**Hand-over after the visit: tablet press for a herbal and vitamin maker**

The customer fills jars with pressed tablets, and the present machine can't keep up. They need an enclosed rotary tablet press. We expect to sell 40 a year.

**Output**
- 150,000 tablets an hour.
- Round tablets up to 25 mm across and 2 to 7 mm thick, from powder filled up to 18 mm deep.
- The powder flows badly and traps air, so tablets split. Weight must hold within 5%, and bad tablets must be kept out of the good ones.
- The hardest recipe needs a 90 kN peak. If a die is overfilled, no punch may see more than 140 kN.

**Must fit**
- Their tooling is ISO 18084 type D: punch barrel 25.35, head 31.6, length 133.6; die 38.1 x 23.81 mm.
- Supply is 380 V, three phases, 50 Hz, at most 20 A. There is no compressed air.
- Their extractor draws 60 m3/h through a 28 mm tube at the rear.

**Site**
- The door is 1,000 mm wide; loose fittings may come off for delivery. The ceiling is at 2,400 mm. The lift carries 2,300 kg.
- The air is dusty. Whatever touches powder is washed, and no oil may reach the tablets.
- Operators clean and change tooling from all four sides. No guard that opens by hand may open before everything stands still.

**Price and making**
- Aim for 80,000 euros ex works, which leaves about 50,000 for building it.
- We are a general machine works. At this volume there is no money for permanent moulds or press tools, and two fitters build each machine.

# The design

**What 150,000 an hour and 90 kN ask for**

The output is 42 tablets a second. A 90 kN peak needs a relief that opens a little above it, so I set 100 kN. The relief's force rises as it yields, so I rate the frame and main rolls at 150 kN. Trapped air needs time to escape, so a light first pressing, rated at 16 kN, comes before the main one.

**One side, 26 stations**

A double-sided press makes two tablets per station and turn, and could run at half speed. It also needs eight rolls, two feeders and two chutes, which the price won't carry. I choose one side.

Twenty stations would have to turn at 125 rpm. Twenty-six need 96 rpm. Under a feeder slot spanning 64 degrees between its rounded ends, that gives a die 111 ms to fill instead of 85. On a 370 mm pitch circle the stations stand 44.6 mm apart, which leaves 6.5 mm of metal between the 38.1 mm dies.

**Drive below, powder in the middle**

An upright motor on top would be 510 mm long and end at 2,260 mm before any gearing, with its oil above the powder. The drive therefore goes under the bed.

A 2:30 worm alone gives 1,450/15 = 97 rpm, or 150,800 tablets an hour, with nothing to spare. A belt of 160:140 brings the turret to 110 rpm. With 84% passed by belt and worm, 7.5 kW gives 49.4 × 13.1 × 0.84 = 544 N m. The other 16%, 1.2 kW, is heat, most of it from the worm, so the gear case has fins and a fan below it.

A steel deck parts the drive from the pressing chamber. Its lip seal runs on the 430 mm lower punch guide at 2.5 m/s; the seal is rated for 5.

**A frame that leaves four sides open**

Two heavy side plates would be simple, but they close two of the four sides. Four 55 mm columns of C45 in the corners join the bed to the head instead. The main roll stands off centre, so the nearest column takes 0.41 of 150 kN, or 61 kN. Over its 25 mm neck that is 61,000/491 = 124 MPa, before preload. Preload and fatigue of neck and thread are still to be worked out.

Bed and head are cored ductile iron. A solid head of 780 x 1060 x 126 mm would weigh 740 kg, too much of the lift's allowance. Girders 200 mm deep stiffen the bed. I estimate 0.27 mm of sag under 150 kN, still to be measured.

**Pressing, and giving way**

Each of the two pressing stations has two 240 mm rolls of hardened D2. The lower roll sets thickness on an M36x2 screw. Its lead angle is about 1 degree, so it holds without a brake. A ring load cell lies under each screw.

Disc springs could form the relief, but every change of setting would mean work on the stack. I use oil above the upper main roll's ram. The ring between 100 and 50 mm has 5,890 mm2, so 170 bar gives 100 kN. A 0.32 l accumulator charged to 120 bar holds 0.226 l of gas at 170 bar. The full 5 mm stroke takes 0.029 l from it, and the force rises by (0.226/0.196)^1.4 to 122 kN.

The pre-compression station presses far more lightly. To save cost it still uses the same roll, bearing, fork, stand and cylinder, so far with a steel ring where the oil must go. One set of drawings and set-ups serves both.

**Filling a die with powder that won't flow**

An open feed frame relies on gravity, and this powder bridges. Three driven paddles move it instead: one passes it on to the two that sweep it into the dies. The lower punch drops 22 mm and takes too much powder; then the dosing cam lifts it to the set depth, 5 to 20 mm, and the surplus is struck off. A lip draws the punch down another 1.5 mm before the upper punch enters, so powder isn't knocked out.

The controller corrects the fill from the pressing force. A solenoid gate turns bad tablets away. An air jet could pick out single ones, but there is no air, so a few good tablets go with each bad one.

**Materials and processes at 40 a year**

- **Large castings** (base, bed, head, pedestal, gear case, punch guides) are cast from foam patterns, which need no permanent mould. The frame's ribs are 16 mm thick, and its hollow rooms have openings for clearing the sand.
- **Smaller castings** such as the roll stands are sand-cast, with 1.5 degrees of draft on the stands.
- **Cams** are milled. The ejection and dosing cams and the upper track are nitrided 42CrMo4; the remaining lower rails and the two lips are bronze.
- **The die table** is turned from a forged ring of stainless 420, and its sockets are bored in one set-up.
- **Powder parts** are mostly 316L, with an aluminium feeder body and a bronze sole.
- **Cabinet and guards** are laser-cut, folded or rolled 304, with inside bends equal to the sheet's thickness. The windows are 10 mm acrylic.

Motors, bearings, seals, switchgear, power pack, load cells, gas struts and the joints of the console's arm are bought.

**Built from the floor up by two fitters**

1. The base takes its feet, motor, power box and pumps.
2. The bed is fitted out aside with pedestal, spindle, worm gear and the rolls' setting motors, then lowered on.
3. Lower rolls and cams follow, then lower guide, die table and dies, then the upper guide with its cam and punches.
4. Columns, deck, chute and feeder go in.
5. The head comes down with both upper rolls already in it.
6. Cabinet, hopper, panels, windows and console close the machine.

Dowel holes between base and bed, bed and gear case, and die table and guides are reamed through both pieces together, which saves the fitters aligning them again. The price of building upward is that a change of turret means lifting the head off.

**Check against the brief**

- **Output:** 110 × 26 × 60 = 171,600 an hour; met by the gearing. Filling at that speed is to be tested.
- **Tooling and 25 mm tablets:** met; the guides are bored 25.4 mm, the sockets 38.1 x 23.81 mm and the dies 25 mm, and the cams are laid out for 31.6 mm heads and 133.6 mm punches.
- **Thickness 2 to 7 mm:** met with the upper punch entering 5 mm; the range is then 1 to 8. At 2 mm entry it shifts to 4 to 11.
- **Fill 18 mm:** met, 20.
- **Weight within 5%, splitting, and sorting out bad tablets:** to be tested.
- **90 kN:** met by the relief, which opens at 100. Not shown for the drive and the roll bearings: the torque that such peaks need at full output, and the bearings' life under them, must be worked out before release.
- **140 kN on an overfilled die:** missed at the main rolls, where the relief has too little stroke. By calculation it holds 122 kN at the end of its 5 mm; to be tested at speed. But if 18 mm of powder presses to 7, a die left full at 22 mm presses to 8.6, and at a setting of 2 mm the roll must yield 6.6. An overfill that needs more stroke than there is meets a solid stop, and the limit no longer holds. The stroke must be worked out for a die left full at 22 mm and pressed to the thinnest tablet, and the main cylinder and accumulator enlarged to suit, which may cost height in the head. The upper fork nearly touches the cylinder at 5 mm, so it needs more room above it too. Missed at pre-compression, which has no relief; its load cell only reports the peak. There oil must replace the steel ring, with seals, hose and an accumulator as at the main roll, but pointing another way, or it would stick out of the head's side; the frame then has to be recalculated for both rolls yielding at once.
- **Door:** met, 896 mm over the window handles, with chute, arm and console off.
- **Ceiling:** met, 2,112 mm to the lamp.
- **Lift:** met. The specified mass is 2,000 kg, from my tally of the pieces; the first machine must be weighed.
- **Supply:** not shown. The rated currents add up to 18 A, of which the main motor takes 16, but what counts is the main inverter's input current with its harmonics. That must come from its data sheet; if it is too high, a line choke is needed, which isn't in the model yet. I limit the main inverter's power so that it never draws more than 17.5 A; with 2 A for the rest, short peaks stay at 19.5 A. To be tested. No compressed air is used.
- **Extraction:** the 28 mm tube is fitted; 60 m3/h through its 25 mm bore moves at 34 m/s. Dust capture is to be tested.
- **Dusty air:** both switch boxes seal on the rear panel, and the power box breathes through filters; to be tested.
- **Four-sided access:** met for cleaning; each window opens 100 degrees, the right one only with the console swung aside. Missed for the lower punches, which go in and out at one place only, under the deck. The hand wheel brings each punch there, so I ask the buyer whether one place will do. Missed also for the upper punches at the right, where the lowering cam and the pre-compression roll block their way up; I ask whether that side can be spared.
- **Guards:** the four windows and the front panel stay locked until 15 s have passed and the encoder sees standstill. The other panels need a tool. To be tested.
- **Oil off the tablets:** seals, drip cups and a trough are provided; to be tested.
- **Washing:** hopper, feeder and chute come off; the die table is cleaned in place. To be tested.
- **Tools:** met; no piece needs a permanent mould or a press tool.
- **Price:** not costed; parts and fitters' hours must be added up against the 50,000 euros before release.

Two more weak spots remain. The thickness motors push 48 kN, so under higher forces they move only between peaks. The worm's oil temperature is still to be measured.

I haven't yet drawn either change to the overload relief into the model that follows. Both hold up its release, and so do the questions about the punches, until the buyer accepts one place for the lower ones and three sides for the upper.

design.py (build123d, millimetres) builds the pieces and their assembly, and ends with product, the parts list, where each made piece names the folder of its shop programs. Its other words: bodies: what moves as one, the first standing still; joins: how the copies of a body hold; joints: a tree, each at 0 in the pose drawn; stops: copies that meet at the end of a range; loops: pins that close a linkage; couples: gears, screws, belts and cables; followers: pushed along until they touch; springs: their two ends; order: each copy with the way it comes from, and how far; show: about six seconds of the product at work; yearly: how many are made in a year; spec: the ratings, loads, sizes and flows of such a product; drives: what moves each axis; tools: tool points with their payload; harnesses: wires and cables with their ends, holds and runs, cut to length; fills: oil, gas, sand, potting or vacuum in a vessel, not drawn; tolerances: datums, sizes and fits that matter, by piece. Part 1 of 10:

FILE: design.py
"""Enclosed single-sided rotary tablet press, 26 stations of D tooling. The turret axis is z."""
from functools import cache
from itertools import pairwise
from math import acos, atan2, copysign, cos, degrees, dist, hypot, pi, radians, sin, sqrt, tan

from build123d import *


def polar(r, angle, about=(0, 0)):
    return about[0] + r * cos(radians(angle)), about[1] + r * sin(radians(angle))


def circle_of(d, count, start=0, about=(0, 0)):
    return [polar(d / 2, start + 360 * k / count, about) for k in range(count)]


def corners(x, y, about=(0, 0)):
    return [(about[0] + i * x, about[1] + j * y) for i, j in ((1, 1), (-1, 1), (-1, -1), (1, -1))]


def pair(x, y):
    return [(-x, y), (x, y)]


def heading(a, b):
    return degrees(atan2(b[1] - a[1], b[0] - a[0]))


def meeting(a, from_a, b, from_b):
    """The point at given distances from a and b, left of the line from a to b."""
    span = dist(a, b)
    return polar(from_a, heading(a, b) + degrees(acos((from_a**2 + span**2 - from_b**2) / (2 * from_a * span))), a)


# Turns that point a piece's z down, along -y, +y, +x and -x, and a quarter turn about z
HERE, FLIP, OUTWARD, INWARD, ALONG_X, AGAINST_X, QUARTER = Location(), Rot(180, 0, 0), Rot(90, 0, 0), Rot(-90, 0, 0), Rot(0, 90, 0), Rot(0, -90, 0), Rot(0, 0, 90)

# Cabinet
WIDTH, DEPTH, HEIGHT = 820, 1100, 1750
HALF_X, HALF_Y = WIDTH / 2, DEPTH / 2
SKIRT_Z, SILL_Z, DECK_Z, FASCIA_Z = 40, 1023, 1066, 1665
POST, POST_CHAMFER, REBATE, REBATE_WIDTH, GAP = 56, 28, 14, 18, 2
SKIN, TRAY, PANE = 1.5, 2, 10
END_HALF, SIDE_HALF = HALF_X - POST, HALF_Y - POST  # half the openings
LINER_X, LINER_Y = END_HALF - REBATE_WIDTH, 440
DECK_DROP, DECK_HOLE = 76, 470
LATCHES, LATCH_GRIP = pair(212, 958), REBATE + TRAY
BOSS_D, BOSS_H = 20, REBATE - SKIN  # weld bosses
PANEL_FOOT_Z, PANEL_TOP_Z = 125, 1002
FRONT_PINS, SIDE_PINS, SIDE_SCREWS = pair(220, PANEL_FOOT_Z), pair(320, PANEL_FOOT_Z), pair(320, PANEL_TOP_Z)
REAR_SCREWS = pair(315, PANEL_FOOT_Z) + pair(315, PANEL_TOP_Z)  # the switchgear's cover needs a tool
HINGE_Y, HINGE_Z, END_HINGE, SIDE_HINGE, WINDOW_SWING = -8, 1675, 205, 282, 100
BLOCK_SCREWS, LEAF_SCREWS = pair(34, 25), pair(22, -40)  # from the hinge pin
END_HANDLE_Z, SIDE_HANDLE_Z, HANDLE_SPAN = 1078, 1050, 120
STRUT_FOOT, STRUT_TOP, STRUT_EYE, STRUT_TUBE = (55, 1360), (42, 1600), 10, 185  # pivots: depth behind the face, height
END_STRUT, SIDE_STRUT = LINER_X - BOSS_H, LINER_Y - BOSS_H
BRACKET_WIDTH, BRACKET_SCREWS = 10, (-20, 8)
SLEEVE_FLANGE, PANE_HOLES = {5: 0.6, 6: 1.5}, {5: 9, 6: 13}  # sleeves take the screws' pull off the panes, and let them grow
GASKET, GASKET_H, GASKET_INSET = 7, 5.4, 8  # sponge 5 thick on its adhesive backing, squeezed by 28% between pane and rebate
NOTCH_Y, NOTCH_Z = (-255, -104), 1135
COLLAR_Y, COLLAR_Z = (-272, -88), 1152
GROMMET_Y, GROMMET_Z = -114, 1034

# Frame
PAD_X, PAD_Y = HALF_X - REBATE - TRAY, HALF_Y - REBATE - TRAY
FRAME_X, FRAME_Y, RIB = 390, 530, 16
BASE_Z, SOLE_Z, RIM_Z, BED_Z, BED_TOP, HEAD_Z, HEAD_TOP = 48, 110, 140, 530, 620, 1622, HEIGHT - TRAY
BED_H, HEAD_H = BED_TOP - BED_Z, HEAD_TOP - HEAD_Z
FEET, COLUMNS, DUCTS, PILLARS = corners(310, 385), corners(366, 500), corners(356, 457), corners(280, 270)
COLUMN_D, COLUMN_PILOT, COLUMN_STUD, COLUMN_FLATS, DUCT_D, HEAD_SEAT_Z = 55, 32, 45, (50, 60, 100), 26, 1700
BED_SCREWS, BED_DOWELS = corners(305, 498) + corners(358, 415), corners(305, 450)[::2]
BED_SKINS, HEAD_SKINS = (12, 20), (16, 24)  # lower, upper
GIRDER_H, GIRDER_X, GIRDER_ENDS, CROSS_GIRDER_Y = 200, 366, (386, 310), (280, 300)  # under the bed: depth, inner face, ends at top and foot
GUTTER, GUTTER_X, GUTTER_Y = (12, 6), (-255, 310), (-248, 295)  # round the cams, in the bed's top: width, depth
WASTE_AT, FILLER_AT, CORE_PLUG_AT, CORE_PLUG = (GUTTER_X[1], -215), (-85, -195), (0, -185), (70, 12)
PAD, PANEL_BUSH_D, CABLE_WAY_D, MAINS_WAY_D, PILLAR_FLATS, EARTH_STUD = 4, 14, 50, 30, 24, (-345, 290)
NUT_POCKET, NUT_POCKETS, FEED_MOTOR_POCKET = (120, 140, 20), corners(FRAME_X - 20, FRAME_Y - 22), (104, 104, 12)
COVER_SCREW_X, COVER_SCREW_Y = END_HALF - REBATE_WIDTH / 2, SIDE_HALF - REBATE_WIDTH / 2
COVER_SCREW_Z = (85, 550, 1680)
ROOF_SCREWS = corners(290, 518) + pair(378, 0)
LIFTING_EYES, HEAD_SCREW_SEAT = corners(260, 455), 63  # a DIN 580 M20 eye turns 15 clear of the lamp
HATCH_AT, HATCH, HATCH_LAP = (-20, 205), (230, 600), 25  # in the roof, over the cam post's screws, the main cylinder and its accumulator
HATCH_SCREWS = corners(128, 313) + pair(128, 0)

# Main drive
MOTOR_RPM, MOTOR_WATTS = 1450, 7500
MODULE, WORM_STARTS, WHEEL_TEETH, LEAD_ANGLE, WORM_CENTRES = 8, 2, 30, 12.45, 160
WORM_Z, WHEEL_FACE, WHEEL_HUB = 440, 50, 80
WORM_D, WHEEL_D = WORM_STARTS * MODULE / sin(radians(LEAD_ANGLE)), WHEEL_TEETH * MODULE / cos(radians(LEAD_ANGLE))
WORM_LEAD = WORM_STARTS * pi * MODULE / cos(radians(LEAD_ANGLE))
CASE_Z, CASE_R, CASE_HALF, CASE_FRONT, CASE_WALL, CASE_EAR, CASE_GASKET = 338, 148, 150, -228, 12, 20, 0.5
CASE_H = BED_Z - CASE_GASKET - CASE_Z
WORM_HALF, WORM_NECK, WORM_SHOULDER, WORM_END, WORM_CAP, WORM_SHIM, WORM_HUB_D, WHEEL_BACKLASH = 62, 53, 112, 265, 14, 0.5, 40, 0.4
WORM_ROOT, WORM_TIP, WORM_FLANK = WORM_D / 2 - 1.25 * MODULE, WORM_D / 2 + MODULE, tan(radians(20)) / cos(radians(LEAD_ANGLE))
WORM_GAP = WORM_LEAD / WORM_STARTS / 2 + 0.2  # along the axis, at the pitch line
HAND_WHEEL_X, HAND_WHEEL_HUB, HAND_WHEEL_BACK, HUB_D, SET_SCREW_Z = 180, 40, 28, 72, 10
CASE_SCREWS, CASE_DOWELS = [polar(172, a) for a in (75, 160, 350)] + pair(110, -250), pair(164, -95)
DRAIN, SIGHT_GLASS, PORT_FACE = (-45, 362), (-60, 425), CASE_FRONT - 6  # the drain is in the right wall, the sight glass in the front
FIN, FIN_H, BOTTOM_FINS = 6, 27, range(-180, 121, 20)
SIDE_FINS = [7.5 * k for k in (1, 8, 9, 11, 12, 19, 20, 23, 24)]  # between the screws and the setting motors
CAP_SCREWS, PORT_RING = circle_of(122, 4, 45), (21.2, 26, 1.5)
RING_LEAD = (2.5, 20)  # ISO 3601-2 lead-in for the caps' O-rings: length, angle
MOTOR_PULLEY, WORM_PULLEY, PULLEY_X, PULLEY_WIDTH, PULLEY_WEB, BELT_RIBS = 160, 140, 240, 50, 20, (-15, 0, 15)  # SPA
HUB_X, MOTOR_SHAFT_D = PULLEY_X - PULLEY_WIDTH / 2 - 20, 38
WORM_KEY, WORM_KEY_Z = (12, 8, 32), (PULLEY_X, -HAND_WHEEL_X - HAND_WHEEL_HUB / 2)
MOTOR_PLATE, MOTOR_X, MOTOR_Y, MOTOR_AXIS = 15, 195, -372, 132  # IEC 132M
MOTOR_Z = SOLE_Z + MOTOR_PLATE + MOTOR_AXIS
MOTOR_FEET, MOTOR_MIDDLE = corners(89, 108), -178
PLATE_AT, PLATE_SCREWS, PLATE_HALF = (MOTOR_X + MOTOR_MIDDLE, MOTOR_Y), corners(140, 95, (0, 5)), 145
BELT_SLACK, BELT_TAKE_UP, TENSION_SCREW_L = 38, 28, 100  # the plate's travel: it closes the centres by 27 to fit the belt, and opens them by 22 for its stretch
TENSION_BLOCK, TENSION_AT, TENSION_SCREWS, TENSION_SCREW_H = (70, 20, 20), (PLATE_AT[0], MOTOR_Y + PLATE_HALF + BELT_SLACK + 10), pair(24, 0), 10
SPANNER_WELL, SPANNER_WELL_DEPTH = (50, 85), 12  # under the tension screw's head and lock nut
SPANNER_WELL_AT = (TENSION_AT[0], TENSION_AT[1] + (TENSION_BLOCK[1] + SPANNER_WELL[1]) / 2)
PEDESTAL_TOP, PEDESTAL_D, PEDESTAL_FLANGE, PEDESTAL_SPIGOT = 1040, 170, 25, 150
PEDESTAL_SCREWS, CAM_PLATE_SCREWS, CAM_PLATE_DOWEL = circle_of(206, 6, 15), circle_of(200, 6, 45), [polar(100, 195)]
BEARING_COVER_H, BEARING_COVER_SCREWS, GREASE_Z = 14, circle_of(155, 4, 45), (668, 972)
STEADY_Z, CAM_BEARING_Z, WHEEL_BORE, TURRET_BORE, NUT_ROOM = 360, 1310, 65, 80, 125
ENCODER_H, ENCODER_BORE, ENCODER_EAR, ENCODER_SCREWS, TETHER_SCREWS = 40, 12, 4, circle_of(66, 2), circle_of(66, 2, 90)
TETHER, TETHER_SPACER, SPINDLE_TOP, STUB_THREAD, STUB_L = (58, 74, 0.3), 8, 1350, (-14, -3), 68  # tether: inside, outside, thickness
SEALS = {"Worm seal": (45, 62, 8), "Top seal": (105, 130, 12), "Spindle seal": (72, 100, 10), "Cam seal": (65, 100, 10), "Nose seal": (20, 35, 7),
         "Feeder seal": (12, 18, 3)}  # bore, outside, width
BEARINGS = {  # bought name, bore, outside, width
    "Top bearing": ("tapered roller bearing 32018", 90, 140, 32),
    "Bottom bearing": ("tapered roller bearing 32016", 80, 125, 29),
    "Steady bearing": ("cylindrical roller bearing NU 210 C3", 50, 90, 20),
    "Cam bearing": ("cylindrical roller bearing NU 1012 C3", 60, 95, 18),  # in both the inner ring has no ribs, and floats as the frame springs
    "Worm bearing": ("tapered roller bearing 30309", 45, 100, 27.25),
    "Roll bearing": ("sealed full-complement roller bearing NNF 5014 C3", 70, 110, 54),
    "Feeder bearing": ("sealed ball bearing 6801-2RS C3", 12, 21, 5),  # in these two, both rings are pressed and take up the extra clearance
}
CUPS = {"Top bearing": 24, "Bottom bearing": 22, "Worm bearing": 22}  # widths of the tapered bearings' outer rings

# Turret and tooling (ISO 18084 D); heights count from the die table
TABLE_Z, STATIONS, PITCH_R, TURRET_R, NECK_R, SPIGOT_R = 1190, 26, 185, 225, 140, 100
TABLE_H, HUB_FOOT, HUB_TOP, LOWER_GUIDE, UPPER_GUIDE, GUIDE_RIM = 30, -135, -22, (-109, -57), (56, 106), 121
LOWER_GUIDE_R, WEB_Z, PLUG_Z, PLUG_D, TURRET_SCREW_Z, PUNCH_WAY_D = 215, -62, -85, 8, 68, 28
TROUGH_R, GUIDE_DISH, WELL_R, OIL_DRAIN, OIL_DRAINS = (210, 220), 3, 132, 6, circle_of(186, 3, 90)  # trough: its lip and its wall
BAND_R, BAND_W, BAND_T, PLUG_PROUD = 211, 10, 4, 2.5  # the drag band spans from plug to plug, clear of its groove's floor
PUNCH_L, BARREL_D, GUIDE_D, PUNCH_HEAD_D, PUNCH_FLAT_D, PUNCH_NECK_D = 133.6, 25.35, 25.4, 31.6, 16, 21
DOME, HEAD_RIM, HEAD_ANGLE = 3, 6.5, 30
DIE_D, DIE_H, DIE_GROOVE, TABLET_D, TIP_D = 38.1, 23.81, 3, 25, 24.94
SEAL_D, SEAL_H, CUP_Z = 33, 4, 12
CHANNEL_R, CHANNEL_DEPTH = (NECK_R + 5, NECK_R + 18), 3
PRE_AT, MAIN_AT, DOSING_AT, CHUTE_AT = 35, 115, 316, 202
STATION_ANGLES = [(MAIN_AT + 360 * k / STATIONS) % 360 for k in range(STATIONS)]
BORES = [polar(PITCH_R, a) for a in STATION_ANGLES]
TURRET_SCREWS, TURRET_DOWELS = circle_of(240, 6), circle_of(240, 2, 30)
LOCK_NUTS = {  # KM nut: thread, outside, height; MB washer: thickness, reach of its tab; the face that they clamp, and their side of it
    "Wheel": (60, 80, 11, 1.5, 2.5, WORM_Z - WHEEL_HUB / 2, -1),
    "Spindle": (80, 105, 15, 1.75, 3.5, BED_TOP, -1),
    "Turret": (75, 98, 13, 1.5, 3.5, TABLE_Z + HUB_TOP, 1),
}
NUT_THREAD, TAB_SLOTS = (-1, 20), {60: 8, 75: 8, 80: 10}  # a lock nut's thread, from the clamped face; the slot for each DIN 5406 washer's tab

# Settings, rolls and cams
PENETRATION, THICKNESS, PRE_THICKNESS, FILL, OVERFILL, LIFT = 5, 5, 8, 14, 22, 32
THICKNESS_RANGE, PRE_RANGE, FILL_RANGE, OVERLOAD_STROKE, ECCENTRIC = (1, 8), (2, 12), (5, 20), 5, 3
ROLL_R, FORK_GAP, FORK_HALF, CHEEK_R, FORK_BACK, RAM_D, RAM_END, RAM_SLOT = 120, 27.1, 57, 52, 165, 100, 245, 195
PIN_FLANGE, PIN_SCREW_R, PIN_SCREW_AT, PIN_SEATS, ROLL_HUB = 10, 51, 225, (60, 78), 43
RAM_THREAD, RAM_PITCH, RAM_THREAD_L, SCREW_JOURNAL, TIE_SLEEVE_D, GUIDE_SLOT, GUIDE_DEPTH, FORK_THROAT = 36, 2, 72, 40, 50, 12.05, 7, ROLL_R + 6
RAM_SKIRT, RAM_NUT, RAM_GREASE, HOME_NOTCH = 270, 238, 221, (16, 5)  # from a lower roll's centre to its ram's end, thread and grease hole; notch: width, depth
ROLL_BORE = BEARINGS["Roll bearing"][2] - 0.04  # P7: the load turns round this ring
UPPER_ROLL_Z = TABLE_Z - PENETRATION + PUNCH_L + ROLL_R
CLOSED_ROLL_Z = TABLE_Z - PENETRATION - PUNCH_L - ROLL_R  # a lower roll with the tips touching
GUIDE_SCREW_Z = CLOSED_ROLL_Z - sum(THICKNESS_RANGE) / 2 - RAM_SLOT
STAND_D, STAND_H, STAND_FOOT, STAND_SCREWS, STAND_SWITCH = 128, 132, 18, corners(40, 80), (60, 60)  # switch: its seat and height
STAND_GREASE_Z, GREASE_GROOVE, SENSOR_GAP, SCREW_THREAD = 85, (RAM_D + 4, 9), 0.7, (20, 75)
CELL_H, THRUST_D, THRUST_H, THRUST_RING, LEAD_SLOT, STAND_RELIEF = 25, 68, 19, 5, (14, 17), 11  # thrust bearing 81208
RAM_SEALS = {"Ram seal": (RAM_D, 108, 6.3), "Bolt seal": (TIE_SLEEVE_D, 58, 6.3), "Ram wiper": (RAM_D, 108, 6)}  # rod, groove, width
CUP_SPREAD, WIPER_GRIP = 0.4, 1  # how far a free U-cup's lips stand into rod and groove, and a wiper's lip into its rod
ACCUMULATOR_PORT, ACCUMULATOR_D, ACCUMULATOR_L, NECK_BORE = Rot(0, 0, 90 - MAIN_AT) * Pos(63, 0, 74) * ALONG_X, 93, 192, 14
CYLINDER_D, CYLINDER_H, CYLINDER_FLANGE, CYLINDER_SCREWS, OIL_PORT = 130, 93, 10, circle_of(152, 4), (0, 45)
CYLINDER_RELIEF = 0.3  # over a cylinder in the head's bore, so that its flange alone bears
FORK_KEY, FORK_KEY_SCREWS = (25, 72, 16), [(70, -26), (70, 26)]
ADAPTER_SCREWS, ROLL_ADAPTER_SCREWS, SETTING_SIZES = corners(20, 45), corners(24, 46), (80, 80, 60)  # planetary gearboxes of the main roll, pre roll and dosing cam
GEARBOXES = {60: (40, 5, circle_of(52, 4, 45), 65, 145), 80: (60, 6, circle_of(70, 4, 45), 110, 195)}  # spigot, thread and its places, length alone and with the motor
GEARBOX_SHAFTS = {60: (14, 35, 20), 80: (20, 40, 28)}  # diameter, length, its key's length
ADAPTER_SIZES = {60: (10, 6, ADAPTER_SCREWS), 80: (14, 8, ROLL_ADAPTER_SCREWS)}  # thickness, screws and their places
CASE_FLAT = PITCH_R - SETTING_SIZES[0] / 2 - 1  # the gear case is flattened beside the rolls' gearboxes
CAM_Z, CAM_PLATE_H, TRACK_R, LIP_R, LIP_H, LIP_SLOPE = 1010, 25, (168, 202.5), 13, 7, 5.5
FILL_LIP_R = (PITCH_R + LIP_R, TURRET_R - 4)
CAM_PLATE_Z = CAM_Z - CAM_PLATE_H
TRACK_H = TABLE_Z - OVERFILL - PUNCH_L - CAM_Z
EJECT_RAMP, FILL_RAMP, DOSING_RAMP, DOSING_DROP, DOSING_RISE = (140, 190), (230, 266), (276, 312), (330, 350), 18
LIFT_RAMP, LIFT_KNEE, LOWERING_RAMP = (125, 205), 0.3, (322, 368)
UPPER_TRACK = {"Press rail": (12, 120), "Lift cam": (120, 210), "Top rail": (210, 314), "Lowering rail": (314, 372)}  # bolt-on segments
TRACK_WALL_R, TRACK_SEAT, TRACK_SCREW_Z, TRACK_JOINT, CAM_HUB_R, CAM_BOSS = 132, (152, 12), 31, 0.03, 106, (62, -7)  # seat and boss: radius, height
TRACK_SCREWS = {name: [polar(143, a) for a in (start + 6, (start + end) / 2, end - 6)] for name, (start, end) in UPPER_TRACK.items()}
CAM_GREASE_AT, CAM_GREASE_R, CAM_GREASE_Z, TURRET_SCREW_WAY = 150, 98, 1332, 22
EJECTION_CAM, FILL_CAM, FILL_LIP, ENTRY_RAIL, BRIDGE_RAIL = (130, 227.8), (228, 301), (228, 271), (332, 380), (50, 100)
NOSES = {MAIN_AT: 2, PRE_AT: 1}  # over each lower roll the rails end so thick, and so far clear of its highest setting
DOSING_CAM, DOSING_BLOCK, FINGER, FINGER_PLAY = (DOSING_RAMP[0], DOSING_DROP[1]), (303, DOSING_DROP[0]), 10, 0.3
PULL_DOWN, PULL_RAMP, PULL_LIP, PULL_LIP_R, PULL_LIP_Z, PULL_SCREW_Z = 1.5, (334, 344), (298, 346), 213, (6, 42), 14
LIP_WALL_R, LIP_PLAY = TRACK_R[1] + 0.5, 0.8
PULL_PLAY, LEAD_IN, LEAD_IN_RAMP = 0.3, 3, (PULL_LIP[0], 310)
PULL_SCREWS = [Rot(0, 0, a) * Pos(0, 0, PULL_SCREW_Z) * ALONG_X for a in (307, 326)]
LOWERING_CAM, LOWERING_R, LOWERING_RELIEF = (318, 362), (PITCH_R - 10, PITCH_R + 17), 6
EJECTION_SHIM, LOADING_AT, LOADING_D, LOADING_FLANGE = 0.5, polar(PITCH_R, 204), 33, 8
LOADING_SCREWS = circle_of(50, 2, 90)
OILER_AT, OILER_R, OIL_WAY, OIL_JET, LOWER_JET_Z, OIL_PORT_Z = 75, 156, 3, 1.5, 1068, 1315
CAM_SCREWS = {name: [polar(PITCH_R, a) for a in angles] for name, angles in
              {"ejection": (156, 188, 220), "fill": (236, 264), "entry": (354.5, 359), "bridge": (72.5, 77.5)}.items()}
LIP_SCREWS, LOWERING_SCREWS = [polar(212, a) for a in (236, 264)], [polar(145, a) for a in (328, 353)]
UPPER_CAM_Z, UPPER_CAM_TOP, LOWERING_TOP, CAM_DRUM_R = 1299, 1352, 1372, PITCH_R - 21.5
CAM_POST_SCREWS, CAM_POST_FLANGE, CAM_POST_BORE, POST_SHIM, POST_GROMMETS = circle_of(150, 4, 30), 18, 84, 2, pair(15, 0)
CAM_POST_H, POST_WINDOW = HEAD_Z - POST_SHIM - UPPER_CAM_TOP, (62, 100, 95)  # window: width, length, height of its middle
DOSING_H, DOSING_FLANGE, DOSING_RAM_D, DOSING_GUIDE_Z, DOSING_COLLAR_Z = 150, 12, 30, -35, -112
DOSING_Z, DOSING_SCREW = CAM_Z + 1 + FILL_RANGE[1] - FILL, (16, 1.5)
DOSING_COLLAR, DOSING_PLAY = 8, 0.2  # the screw's collar, and its end play; cam and punches keep it down on the bush
DOSING_RAM_L, DOSING_THREAD, DOSING_SPIGOT, DOSING_SPIGOT_GRIP, DOSING_PIN_Z, DOSING_SWITCH, DOSING_GREASE_Z = 122, 40, 16, 0.03, 7, (26, -94), -65

# Feeder: about the turret axis, turned by FEEDER_TURN; heights count from the die table
FEEDER_TURN, FEEDER_FOOT, FEEDER_TOP, FEEDER_LID, INLET_TOP, INLET_D = 6, -25, 21, 26, 75, 255
FEEDER_SIDE = [(165, -136), (250, -235), (250, -300), (115, -487)]
FEEDER_OUTLINE = FEEDER_SIDE + [(-x, y) for x, y in reversed(FEEDER_SIDE)]
SOLE_GAP, SOLE, PADDLE_D, INLET_PADDLE_D, PADDLE_BOSS, FEEDER_MODULE = 0.12, 3, 208, 152, 5, 2.5
INLET_AXIS, SLEEVE_AT, PADDLES = (0, -358), (0, -398), pair(107, -250)
INPUT_TEETH, INLET_TEETH, PADDLE_TEETH = 40, 35, 24
LARGE_TO_SMALL, LARGE_TO_INLET = (FEEDER_MODULE * (INPUT_TEETH + teeth) / 2 for teeth in (PADDLE_TEETH, INLET_TEETH))
INPUT_AXIS = polar(LARGE_TO_INLET, -6, INLET_AXIS)
RIGHT_IDLER = meeting(INPUT_AXIS, LARGE_TO_SMALL, PADDLES[1], FEEDER_MODULE * PADDLE_TEETH)
LEFT_IDLER = meeting(INLET_AXIS, LARGE_TO_INLET, PADDLES[0], LARGE_TO_SMALL)
FEEDER_TRAIN = [(PADDLES[1], PADDLE_TEETH), (RIGHT_IDLER, PADDLE_TEETH), (INPUT_AXIS, INPUT_TEETH),
                (INLET_AXIS, INLET_TEETH), (LEFT_IDLER, INPUT_TEETH), (PADDLES[0], PADDLE_TEETH)]
FEEDER_AXES = [axis for axis, _ in FEEDER_TRAIN]
GEAR_Z, GEAR_FACE, GEAR_COVER_H, FEEDER_BEARING_Z, SHAFT_FLATS, DRIVER_Z = -17, 10, 7, (-23, -6), 9, 90
FEEDER_SHAFT_D, GEAR_BACKLASH, FEED_MOTOR_SHAFT_D = 12, 0.12, 15
FEEDER_END_PLAY = 0.3  # over each upper bearing, so that the gear cover's screws put no thrust on the balls
DRIVER_D, DRIVER_L, DRIVE_SHAFT_D = 28, 84, 20
DRIVER_PLAY = 0.15  # across the flats that the driver slides on
DRIVER_GRIP, DRIVER_LIFT, DRIVER_FLOOR, DRIVER_SCREW_Z, DRIVER_SPRING = 13, 23, 38, 31, (1.2, 17, 43)  # spring: wire, outside, fitted length
SHAFT_ENDS = {"paddle": (FEEDER_TOP - 1, SOLE + 0.5), "idler": (-1, None), "input": (DRIVER_Z, DRIVER_Z - DRIVER_GRIP),
              "inlet": (INLET_TOP - 14, FEEDER_LID + 0.5)}  # top, and where the flats begin
GEAR_COVER = [(165, -205), (165, -390), (122, -440), (-122, -440), (-165, -390), (-165, -205)]
GEAR_COVER_SCREWS = pair(152, -225) + pair(58, -238) + pair(154, -386) + [(0, -270), (0, -428)]
GEAR_GASKET, GEAR_GREASE_AT = (4.5, 1, 0.8), (44, -363)  # gasket: width, thickness, depth of its seat; the gears run in food-grade grease
FEEDER_PINS, FEEDER_PIN, PIN_HOLE, LID_SINK = pair(205, -290) + [(28, -462)], (8, 16), 8.1, (9, 2)  # pins in the platform; the lid's screw is sunk, to pass under the punches
LID_KNOBS, LID_SCREW, INLET_SCREWS, STAR_KNOBS = pair(155, -362), (0, -156), pair(85, -428) + [(0, -468)], pair(231, -270)
SOLE_SCREWS, SOLE_SCREW_Z, SOLE_R = pair(152, -145) + [(25, -157)], 0.3, (NECK_R + 6, TURRET_R + 2)
RETURN_INLET, RETURN_H, PLOUGH = [(-52, -130), (6, -188), (-29, -188), (-87, -130)], 7, 7  # from the table's channel into the fill slot; the plough's thickness
PLATFORM_H, FEEDER_POSTS, FEEDER_COLUMN, FEEDER_COLUMN_D, POST_D, LOCK_Z = 12, pair(175, -215), (0, -405), 146, 30, -62
COLUMN_SCREWS, COLUMN_BORE, LEVELLING_PIN_D, PIN_FLATS = circle_of(120, 3, 90), 100, 14, 19
JACK_SCREWS, JACK_GAP = circle_of(120, 3, 30), 2  # they push where the column's screws pull, and so set and level the sole's gap
PLATFORM_Z = TABLE_Z + FEEDER_FOOT - PLATFORM_H
FEEDER_LIFT = FEEDER_PIN[1] - PLATFORM_H  # the feeder slides in on the pins' ends, its plough clear of the table, and drops over them
BLADE, BLADE_H, BLADE_SCREWS, TAKE_OFF_SCREWS = 5, 14, (12, 32), (22, 42)
TAKE_OFF = [(220, 31), (198, 16), (158, -38)]  # knee, bend and tip, along and across the chute: tablets leave at 34 degrees, inside its wall
SCRAPER_T, SCRAPER_Z, SCRAPER_L, SCRAPER_TURN = 10, (2, 19), 68, 162  # the holder
SCRAPER_BLADE, SCRAPER_SLOT_TOP, PLUNGERS, SCRAPER_PIN = (4, 9, 5), 10, (18, 55), (36.5, 5)  # blade: thickness, height, start
FLEX_COUPLING, FLEX_GRIP, FLEX_DROP = (40, 56), 24, 14  # under the feeder motor
FEEDER = Pos(0, 0, TABLE_Z) * Rot(0, 0, FEEDER_TURN)


def from_feeder(point):
    return polar(hypot(*point), heading((0, 0), point) + FEEDER_TURN)


# Hopper, hood and lamp
OUTLET, DRIVE_AT = from_feeder(SLEEVE_AT), from_feeder(INPUT_AXIS)
HOPPER_AT, HOPPER_D, HOPPER_RIM_D, HOPPER_TOP, HOPPER_FLANGE, HOPPER_LID = (-86, OUTLET[1]), 212, 280, 1968, 3, 1
CONE_Z, FERRULE_Z, VALVE_Z, SLEEVE_TOP, OUTLET_D, FERRULE_D = 1445, 1421, 1388, 1358, 76, 91  # 3 inch clamp ferrule
CLAMP_BOLT, CLAMP_LUG = 60, 13
FERRULE_GAP, FERRULE_GASKET = 1.6, 2
HOPPER_SCREWS = circle_of(246, 4, 45)
PROBE_Z, PROBE_SLEEVE, PROBE_L = 1800, (24, 20), 55  # in the drum's rear wall
HOOD_AT, HOOD_HALF, HOOD_H, HOOD_SCREWS = (151.5, -324), (80.5, 90), 181, corners(60, 100)
FEED_MOTOR_SCREWS, GEARHEAD_H, FEED_MOTOR_H = circle_of(104, 4, 45), 60, 200
HOOD_FITTINGS = [(-50, 162), (-50, 114)]  # level sensor and loader socket in the hood's left wall
LAMP_AT, LAMP_STEM = (-335, -470), 192
LAMP_SCREWS = circle_of(36, 3, 90)

# Shrouds, chute and dust line
SHROUD_R, SHROUD_Z, SHROUD_SPAN, SHROUD_POSTS, SHROUD_SCREW_Z, SHROUD_POST = 235, (1317, 1457), (180.2, 359.8), (192, 348), (1365, 1440), 20
REAR_SHROUD_SPAN, REAR_SHROUD_TOP, REAR_POSTS, DRIP_R = tuple(a - 180 for a in SHROUD_SPAN), 1375, (75, 168), TROUGH_R[0] - 3  # it passes under the upper forks
DECK_COLLAR, DECK_SEAL_H, COLLAR_SCREWS, COLLAR_SCREW_Z = (4, 30), 12, (8, 172), 10  # collar: wall, height
LOWER_SHROUD_R, LOWER_SHROUD_TOP = DECK_HOLE / 2 + DECK_COLLAR[0] + SKIN, 1150
HEAD_COVER = [(-222, -72), (-62, -235), (62, -235), (222, -72)]
CHUTE_R, CHUTE_SLOPE, CHUTE_L, CHUTE_HALF, CHUTE_H, CHUTE_LID = TURRET_R + 3, 33, 375, 45, 40, 8
CHUTE = Rot(0, 0, CHUTE_AT) * Pos(CHUTE_R, 0, TABLE_Z - 3) * Rot(0, CHUTE_SLOPE, 0)
GATE_AT, GATE_SWING, GATE_SCREW_Z, SPOUT_AT, SPOUT, SPOUT_LEAN = 298, 26, 19, (342, 22), 40, 42
CHUTE_SCREWS, SOLENOID_H, SOLENOID_SCREWS = (60, 355), 37, [(GATE_AT, -14), (GATE_AT, 14)]
CHUTE_STAND_R, CHUTE_STAND_HALF, CHUTE_FOOT, CHUTE_STAND_SCREWS = 312, (52, 38), (94, 140), corners(36, 58)
DUST_AT, DUST_Z, DUST_R, DUST_D, NOZZLE_R, NOZZLE_LUG, NOZZLE_SCREW_Z = 218, 1290, 445, 32, 272, 15, (1326, 1342)
NOZZLE_HALF, NOZZLE_LEG, NOZZLE_BORE = 21, (-7, 25), 25  # its leg, from the shroud's face
TOE_X, TOE_Z, TOE_WALL = -65, (TABLE_Z + 16, TABLE_Z + 29), 4  # its toe over the dies, under the lifted upper punches
DUST_OUTLET = (-305, 900)  # x and z in the rear panel
HANGER_AT, HANGER_PLATE = 450, (100, 3)  # along the pipe's run under the deck

# Arm and console
ARM_AT, ARM_YAW, ARM_L, ARM_Z, ARM_TUBE, ELBOW_Z, ELBOW_R, SOCKET = (318, -310), -24, 445, 1848, (45, 60), 1783, 45, 25
ARM_SCREWS, COUPLING_SCREWS, COUPLING_Z, COUPLING_TOP = corners(42, 42), corners(24, 24), 1644, 1690
CONSOLE_YAW, CONSOLE_TOP, CONSOLE_W, CONSOLE_H, CONSOLE_D, CONSOLE_SHIFT = -24, 1630, 410, 350, 90, 16
CORNER, RAIL, RAIL_INSET, FACE_PLATE = 40, (20, 80, 2), 3, 3
SCREEN_Z, STOP_Z, GRIP_Z = -152, -300, (-65, -285)
SCREEN_SCREWS = corners(160, 90, (0, SCREEN_Z))
BACK_INSET = 32
BACK_SCREWS = corners(CONSOLE_W / 2 - BACK_INSET, CONSOLE_H / 2 - BACK_INSET, (0, -CONSOLE_H / 2))
ARM = Pos(*ARM_AT, 0) * Rot(0, 0, ARM_YAW)
ARM_END = polar(ARM_L, ARM_YAW, ARM_AT)
SWIVEL = Pos(*ARM_END, CONSOLE_TOP) * Rot(0, 0, CONSOLE_YAW)
CONSOLE = SWIVEL * Pos(CONSOLE_SHIFT, 0, 0)

# Switch boxes. On a mounting plate x runs toward the machine's left, y up, and z toward the rear panel
POWER, CONTROL = 0, 1
BOX_Y, BOX_HALF, BOX_DEPTH, BOX_FLOORS = 303, (270, 198), 242, (130, BED_TOP)
BOX_SCREWS, BOX_BOSSES, MOUNTING_PLATE, PLATE_MARGIN = corners(150, 70, (0, 410)), corners(248, 150), 5, 13
PLATE_FACE = TRAY + BOSS_H + MOUNTING_PLATE
BOXES = [Pos(0, BOX_Y, floor + BOX_HALF[1]) * Rot(0, 0, 180) * OUTWARD for floor in BOX_FLOORS]
PLATES = [box * Pos(0, 0, PLATE_FACE) for box in BOXES]
SHORT_RAIL, LONG_RAIL, RAIL_H = 290, 390, 7.5
RAILS = [(POWER, (-68, 90), SHORT_RAIL), (POWER, (-68, -90), SHORT_RAIL), (CONTROL, (38, 90), SHORT_RAIL), (CONTROL, (-18.5, -74), LONG_RAIL)]
DUCT_W, DUCT_WALL, SLOT, SLOT_PITCH = 25, 1.5, 6, 12.5  # slotted wiring duct
SIDE_DUCT_X, UPPER_DUCT_Y, LOWER_DUCT_Y = -229, 172.5, 7.5
DUCT_SIZES = {"Mains duct": (380, 80), "Drive duct": (285, 60), "Control duct": (387.5, 60), "Side duct": (UPPER_DUCT_Y - LOWER_DUCT_Y + DUCT_W, 60)}  # length, height
BOX_DUCTS, DUCT_START = [("Mains duct", "Drive duct", "Side duct"), ("Control duct", "Control duct", "Side duct")], SIDE_DUCT_X + DUCT_W / 2 + 2  # upper, lower, side
DUCT_SEATS = [Pos(DUCT_START, UPPER_DUCT_Y), Pos(DUCT_START, LOWER_DUCT_Y), Pos(SIDE_DUCT_X, LOWER_DUCT_Y - DUCT_W / 2) * QUARTER]
SIGNAL_Z, MAINS_Z, TRUNK_Y, MOTOR_CABLE_Y = 22, 45, -168, -177  # 24 V and mains wires lie at two depths; the cables leave under the terminals
INVERTER_AT, INVERTER, INVERTER_SCREWS, MAIN_OUTLET_Z, FAN_OUTLET_Z, FEEDER_OUTLET_Z = (150, 30), (120, 182, 160), corners(51, 98), 75, 95, 110
ISOLATOR_AT, ISOLATOR_BODY, ISOLATOR_SCREWS, ISOLATOR_Z, LOAD_WIRE_X = (225, 90), (60, 56, 75), corners(24, 34), 55, 186
AMPLIFIER_AT, AMPLIFIER, AMPLIFIER_SCREWS, STANDOFF = (-161, 90), (100, 64, 1.6), corners(45, 27), (4.2, 14)
HEADER_Y, SUPPLY_HEADER, FORCE_HEADER, CELL_HEADERS, CELL_CABLE_Z = 25, -33, 22, (-22, 22), (75, 97)
NETWORK_AT, NETWORK_CABLE_Z = (-75, 100), 135
BOX_GASKET, ISOLATOR_HOLE, MAINS_ENTRY_Z = 8, 56, 165  # the rear panel is the lid of both boxes, and seals on their rims and round the isolator's handle
FILTERS, FILTER_FRAME, FILTER_CUT, FILTER_FAN_L = [(-110, 250), (150, 440)], 150, 125, 62  # filter fan and outlet filter of the power box, in the rear panel
VENTS = [at for z in range(180, 481, 12) for at in pair(312, z)]  # beside the boxes: the gear fan's air leaves here
FAN_AT, FAN_D, FAN_BORE, FAN_L, FAN_TURN, FAN_SCREWS = (15, 10), 172, 146, 51, 45, circle_of(162, 4, 45)  # in the base's floor, under the gear case
BOX_STUD, PANEL_STUD, LUG = (-30, 120), (200, 790), 1  # earth studs in the boxes' left walls and in the rear panel; a ring terminal's thickness

# Service units, and the sockets and outlets of bought units (z points out of them)
UNITS = {"Oil pump": ((290, 10), corners(50, 85)), "Overload pack": ((-248, 70), corners(90, 135))}  # place on the sole, screws
UNIT_FOOT, PUMP_H, VALVE_BLOCK_TOP, SOCKET_H = 5, 215, 165, 10
PUMP_SOCKET, PUMP_OUTLETS = Pos(45, 40, PUMP_H), [Pos(x, 40, PUMP_H) for x in (-35, -15)]
PACK_SOCKET, PACK_OUTLET, PACK_MOTOR_SOCKET = Pos(-67, -8, VALVE_BLOCK_TOP), Pos(-67, 110, VALVE_BLOCK_TOP), Pos(-100, 80, 285) * INWARD
SETTING_SOCKETS = {size: Pos(28.5, 0, 20 - length) * ALONG_X for size, (*_, length) in GEARBOXES.items()}
FEEDER_SOCKET, FAN_SOCKET = Pos(0, 80, 130) * FLIP, Pos(88, 0, 38) * ALONG_X
FILTER_FAN_SOCKET = Pos(60, 0, 45) * ALONG_X
ENCODER_SOCKET = Pos(21, 0, ENCODER_H)
SCREEN_BACK, SCREEN_SOCKETS = 32, [Pos(x, 46, -25) for x in (-36, 20)]  # network and supply
TERMINAL_BOX, TERMINAL_TOP, TERMINAL_LID, TERMINAL_BOARD = (-125, 0), 182, 6, 156  # of the main motor
TERMINAL_STUDS, TERMINAL_LID_SCREWS, MOTOR_ENTRY = [(-90, y) for y in (-30, -10, 10, 30)], corners(52, 47, TERMINAL_BOX), Pos(-185, 0, TERMINAL_BOARD) * AGAINST_X


# Cable ways, glands and tie mounts

def in_wall(side, y, z):
    """A place on the outside of a switch box's side wall."""
    return Pos(side * BOX_HALF[0], y, z) * Rot(0, side * 90, 0)


def in_floor(x, z=ISOLATOR_Z):
    """A place on the inside of a switch box's floor, where a spanner reaches a gland's cap."""
    return Pos(x, TRAY - BOX_HALF[1], z) * INWARD


def ties(name, host, turn, *spots, frame=HERE):
    """Numbered ties from (x, y, z, diameter of the bundle); the bundle runs along a tie's x, and z leaves the face that carries it."""
    return {f"{name} {n}": (host, frame * Pos(*at) * turn, d) for n, (*at, d) in enumerate(spots, 1)}


GLAND_SIZES = {12: (15, 5.3), 16: (20, 7), 20: (24, 12), 25: (30, 14.5), 40: (46, 26)}  # thread: flats, and bore as tightened
GLAND_THREAD, GLAND_NUT, GLAND_H = 9, 5, 24
GLANDS = {  # box, thread, place
    "link gland": (POWER, 25, in_wall(-1, TRUNK_Y, SIGNAL_Z)), "feeder gland": (POWER, 16, in_wall(-1, MOTOR_CABLE_Y, FEEDER_OUTLET_Z)),
    "pack gland": (POWER, 16, in_wall(1, MOTOR_CABLE_Y, SIGNAL_Z)), "main gland": (POWER, 20, in_wall(1, MOTOR_CABLE_Y, MAIN_OUTLET_Z)),
    "earth gland": (POWER, 12, in_wall(1, MOTOR_CABLE_Y, BOX_STUD[1])), "mains gland": (POWER, 25, in_floor(ISOLATOR_AT[0], MAINS_ENTRY_Z)),
    "fan gland": (POWER, 12, in_wall(-1, MOTOR_CABLE_Y, MAIN_OUTLET_Z)),
    "right gland": (CONTROL, 40, in_wall(-1, TRUNK_Y, SIGNAL_Z)), "left gland": (CONTROL, 25, in_wall(1, TRUNK_Y, SIGNAL_Z)),
    **{f"cell gland {n}": (CONTROL, 12, in_wall(-1, AMPLIFIER_AT[1] - HEADER_Y, z)) for n, z in enumerate(CELL_CABLE_Z, 1)},
    "network gland": (CONTROL, 16, in_wall(-1, NETWORK_AT[1], NETWORK_CABLE_Z)),
    "line gland": (CONTROL, 25, in_floor(ISOLATOR_AT[0])), "load gland": (CONTROL, 20, in_floor(LOAD_WIRE_X)),
}
BOX_BUSHES = [Pos(x, BOX_HALF[1] - TRAY, ISOLATOR_Z) * OUTWARD for x in (ISOLATOR_AT[0], LOAD_WIRE_X)]  # in the power box's roof
MAINS_WAYS = [(-x, BOX_Y + PLATE_FACE + ISOLATOR_Z) for x in (ISOLATOR_AT[0], LOAD_WIRE_X)]
MAINS_ENTRY = (-ISOLATOR_AT[0], BOX_Y + PLATE_FACE + MAINS_ENTRY_Z)
WAY_X, WAY_Y, RIM_X, LEG_X, LEG_Y = 348, BOX_Y + PLATE_FACE + SIGNAL_Z, FRAME_X - 9, FRAME_X - 18, 402
FEEDER_WAY, HOSE_WAY, OIL_LINE_WAY, OIL_RISER, OIL_LINE_Y, REAR_RIB = (WAY_X, -340), (-310, 205), (60, 235), polar(255, OILER_AT), 250, 280
HEAD_FLOOR, HEAD_WAY_D, HEAD_WAY_X, HEAD_WAY_Y, HEAD_WAY_Z, POST_WAY_Z = HEAD_Z + HEAD_SKINS[0], 40, ARM_AT[0], -150, 1660, 1680
HEAD_MOUTHS, HOOD_WAY, FEED_MOTOR_WAY, HOSE_TIE = corners(HEAD_WAY_X, 380), (215, -290), (DRIVE_AT[0], DRIVE_AT[1] + 84), (-322, 330)
PACK_CABLE_Z, KERB = SOLE_Z + PACK_MOTOR_SOCKET.position.Z, (60, 12, 4)  # kerb round the oil line's way: seat, its depth, height over the bed
TIE_H, TIE_HOLE, TIES_Y = 7, (6.6, 18), range(240, -200, -135)
TIE_MOUNTS = {  # pushed into holes
    **ties("left rim", "Base-1", QUARTER, *[(-RIM_X, y, RIM_Z, 12) for y in TIES_Y]),
    **ties("right rim", "Base-1", QUARTER, *[(RIM_X, y, RIM_Z, 7) for y in TIES_Y]),
    **ties("floor", "Base-1", Rot(0, 0, FAN_TURN), *[(*polar(r, FAN_TURN, FAN_AT), SOLE_Z - PAD, 5) for r in (350, 230)]),
    **ties("left leg", "Base-1", ALONG_X, (-LEG_X, -LEG_Y, 300, 12)),
    **ties("right leg", "Base-1", AGAINST_X, (LEG_X, -LEG_Y, 320, 7), (LEG_X, LEG_Y, 320, 15)),
    **ties("right", "Bed-1", QUARTER, *[(WAY_X, y, BED_TOP, 13) for y in TIES_Y]),
    **ties("left", "Bed-1", QUARTER, *[(-WAY_X, y, BED_TOP, 11) for y in TIES_Y], (-WAY_X, -330, BED_TOP, 5)),
    **ties("rear", "Bed-1", HERE, *[(x, REAR_RIB, BED_TOP, 5) for x in (115, -30)]),
    **ties("under right", "Bed-1", FLIP * QUARTER, (WAY_X, 262, BED_Z, 12), (WAY_X, 130, BED_Z, 6)),
    **ties("under left", "Bed-1", FLIP * QUARTER, (-WAY_X, 262, BED_Z, 6), (-WAY_X, 130, BED_Z, 6)),
    **ties("under rear", "Bed-1", FLIP, *[(x, 215, BED_Z, 7) for x in (195, 120)]),
    **ties("over pump", "Bed-1", FLIP * QUARTER, (265, 130, BED_Z, 8)),
    **ties("oil", "Bed-1", FLIP, *[(x, OIL_LINE_Y, BED_Z, d) for x, d in ((150, 8), (10, 4), (-110, 4), (-230, 4))]),
    **ties("between rolls", "Bed-1", HERE, (200, 0, BED_TOP, 4), frame=Rot(0, 0, OILER_AT)),
    **ties("plate", "Control plate-1", HERE, (-148, TRUNK_Y, 0, 24), (-80, TRUNK_Y - 6, 0, 17), (0, TRUNK_Y - 6, 0, 12), (190, TRUNK_Y, 0, 16), frame=PLATES[CONTROL]),
    **ties("pack cable", "Power plate-1", HERE, (125, MOTOR_CABLE_Y, 0, 8), frame=PLATES[POWER]),
    **ties("head right", "Head-1", QUARTER, *[(HEAD_WAY_X, y, HEAD_FLOOR, 15) for y in (190, -85)]),
    **ties("head left", "Head-1", QUARTER, (*HOSE_TIE, HEAD_FLOOR, 18), (-HEAD_WAY_X, 120, HEAD_FLOOR, 4), (-HEAD_WAY_X, -85, HEAD_FLOOR, 4)),
    **ties("head cross", "Head-1", HERE, *[(x, HEAD_WAY_Y, HEAD_FLOOR, 5) for x in (255, -255)]),
    **ties("head front", "Head-1", Rot(0, 0, -12), (*HOOD_WAY, HEAD_FLOOR, 7)),
}
RISER_TUBE_D, RISER_TUBE_L, RISER_TUBE_Z = 28, 552, DECK_Z - TRAY
LOCK_CABLE = (PAD_X - 21, PAD_Y - 21, DECK_Z - 12)  # under the deck, in line with the guard locks' sockets
RISERS = dict(zip(("rear right", "rear left", "front left", "front right"), (15, 18, 5, 7)))  # the bundle in each corner post
TIE_PADS = {  # self-adhesive
    **ties("box floor", "Power box-1", INWARD, (20, TRAY - BOX_HALF[1], 170, 5), frame=PLATES[POWER]),
    **ties("cam plate", "Cam plate-1", FLIP * QUARTER, (135, -390, CAM_PLATE_Z, 5), (-95, -350, CAM_PLATE_Z, 5)),
    **ties("deck", "Deck-1", FLIP * QUARTER, (-PILLARS[0][0], -180, DECK_Z - TRAY, 5)),
    **ties("flank lock", "Deck-1", FLIP * QUARTER, (LOCK_CABLE[0], -190, DECK_Z - TRAY, 5), (-LOCK_CABLE[0], 220, DECK_Z - TRAY, 5)),
    **ties("rear lock", "Deck-1", FLIP, (210, LOCK_CABLE[1], DECK_Z - TRAY, 5)),
    **ties("box wall", "Control box-1", ALONG_X, (BOX_HALF[0], LOCK_CABLE[1], 970, 5)),
    **ties("hood", "Motor hood-1", FLIP, (HOOD_AT[0], HOOD_AT[1] + HOOD_FITTINGS[0][0], HEIGHT + HOOD_H - SKIN, 4)),
    **ties("console", "Touch panel-1", INWARD * QUARTER, *[(x, SCREEN_BACK - RAIL[1] / 2, z, d) for x, z, d in ((-CONSOLE_SHIFT, -70, 14), (130, -200, 5))], frame=CONSOLE),
}
COLUMN_CLIPS, PILLAR_TIES = {}, {}
for n, ((corner, d), column, duct) in enumerate(zip(RISERS.items(), COLUMNS, DUCTS), 1):
    COLUMN_CLIPS |= ties(f"{corner} column", f"Column-{n}", ALONG_X, *[(COLUMN_D / 2, 0, z, d) for z in (850, 995)], frame=Pos(*column) * Rot(0, 0, heading(column, duct)))
for name, n, flat, d, levels in (("cell 1", 1, 270, 5, (720, 820)), ("cell 2", 1, 330, 5, (730, 830)), ("rear left", 2, 90, 5, (730, 870, 990)),
                                 ("front left", 3, 90, 9, (730, 850, 990)), ("front right", 4, 90, 10, (730, 840, 990))):
    PILLAR_TIES |= ties(f"{name} pillar", f"Deck pillar-{n}", ALONG_X, *[(PILLAR_FLATS / 2, 0, z, d) for z in levels], frame=Pos(*PILLARS[n - 1]) * Rot(0, 0, flat))

# Switchgear and its terminals. Pins are written pin:net; a slash tells apart wires of one net that each have a terminal of their own

def phases(pin, stage):
    return " ".join(f"{pin}{k}:{stage}L{k}" for k in (1, 2, 3))


def stop_loop(n):
    """Both channels of the n-th switch in the stop circuit."""
    return f"1:STOP_A{n - 1} 2:STOP_A{n} 3:STOP_B{n - 1} 4:STOP_B{n}"


def guard_cable(n):
    return "6x0.14", 4.8, 0.2, stop_loop(n) + " 5:UNLOCK 6:GND_STOP"


ROW_CABLES = {  # in the order of their terminals: kind, diameter, amps, and the pins at the far end
    "supply link": ("2x1.5", 6.9, 8, "1:+24V_IN 2:GND_IN"),
    "drive link": ("12x0.25 screened", 7.9, 0.5, "1:K1 2:K2 3:GND_STOP 4:RESET 5:RESET2 6:MAIN_RUN 7:MAIN_SPEED 8:MAIN_READY 9:FEED_RUN 10:FEED_SPEED 11:PACK_RUN 12:GND"),
    "console": ("7x0.5 robot", 7.1, 0.9, stop_loop(1) + " 5:+24V 6:GND 7:PE"),
    "encoder": ("5x0.14 screened", 5, 0.05, "1:+24V 2:TRACK_A 3:GND 4:TRACK_B 5:INDEX"),
    "level": ("5x0.25", 5.2, 0.2, "1:+24V 2:LEVEL 3:GND 4:LOADER 5:GND_OUT"),
    "rear guard": guard_cable(2),
    "right guard": guard_cable(3),
    "panel guard": guard_cable(4),
    "home 2": ("3x0.25", 4.3, 0.02, "1:+24V 3:GND 4:HOME2"),
    "home 3": ("3x0.25", 4.3, 0.02, "1:+24V 3:GND 4:HOME3"),
    "oil pump": ("4x0.5", 5.7, 1.3, "1:+24V 2:OIL_LOW 3:GND_OUT 4:OIL_PUMP"),
    "home 1": ("3x0.25", 4.3, 0.02, "1:+24V 3:GND 4:HOME1"),
    "solenoid": ("3x0.5", 5, 0.5, "1:PASS 2:REJECT 3:GND_OUT"),
    "lamp": ("2x0.5", 5, 0.2, "1:LAMP 3:GND_OUT"),
    "pack valves": ("4x0.5", 5.7, 0.8, "1:+24V 2:PRESSURE 3:GND_OUT 4:DUMP"),
    "left guard": guard_cable(5),
    "front guard": guard_cable(6),
}
LINKS, ROW_PITCH = list(ROW_CABLES)[:2], 3.5


def row_width(cables):
    return ROW_PITCH * sum(len(ROW_CABLES[name][3].split()) for name in cables)


def terminal_row(copy, side, cables, suffix):
    return {name + suffix: (copy, side, (row_width(cables[:k]) - row_width(cables[k + 1:])) / 2, SIGNAL_Z, ROW_PITCH, ROW_CABLES[name][3]) for k, name in enumerate(cables)}


def three_pole(name, copy, pitch, line, load):
    return {f"{name} line": (copy, 1, 0, MAINS_Z, pitch, phases("L", line)), f"{name} load": (copy, -1, 0, MAINS_Z, pitch, phases("T", load))}


DEVICES = {  # bought name, (width, height, depth), grams, places as (rail, x on the plate)
    "Breaker": ("circuit breaker 3-pole 400 V 25 A", (54, 85, 72), 350, [(0, -187.5)]),
    "Contactor": ("contactor 3-pole 400 V 25 A with mirror contact, coil 24 V DC", (45, 85, 100), 530, [(0, -137.5), (0, -87.5)]),
    "Branch breaker": ("circuit breaker 3-pole 400 V 6 A", (54, 85, 72), 330, [(0, -25), (0, 37.5)]),
    "Link row": ("three-conductor terminal blocks 1.5 mm2, row of 14 with end stops", (row_width(LINKS) + 10, 50, 45), 80, [(1, -182.5)]),
    "Feeder inverter": ("inverter 400 V 0.4 kW, rail mounting", (72, 128, 130), 900, [(1, -112.5)]),
    "Power supply": ("power supply 400 V to 24 V 10 A 240 W", (63, 125, 114), 1000, [(1, -37.5)]),
    "Pump starter": ("motor starter 400 V 2.4 A with overload trip and earth terminal, control 24 V", (22.5, 99, 114), 210, [(1, 12.5)]),
    "Earth row": ("earth terminal blocks 6 mm2, row of 5", (42, 56, 60), 130, [(1, 50)]),
    "Controller": ("programmable controller 24 V 12 W with pulse, analogue and 2 A outputs", (155, 90, 75), 600, [(2, -25)]),
    "Safety relay": ("safety relay 24 V 2 W, two channels, two switched outputs, a safety contact and a 2 A guard release delayed by 15 s", (45, 90, 114), 260, [(2, 87.5)]),
    "Fuse module": ("electronic fuse 24 V, four channels of 1 to 8 A", (36, 90, 98), 160, [(2, 137.5)]),
    "Stepper driver": ("closed-loop stepper driver 24 V 3 A, rail mounting", (28, 86, 76), 200, [(3, -200), (3, -171), (3, -142)]),
    "Terminal row": ("three-conductor terminal blocks 1.5 mm2, row of 83 with earth terminal and end stops", (row_width(ROW_CABLES) + 10, 50, 45), 420, [(3, 23.5)]),
}
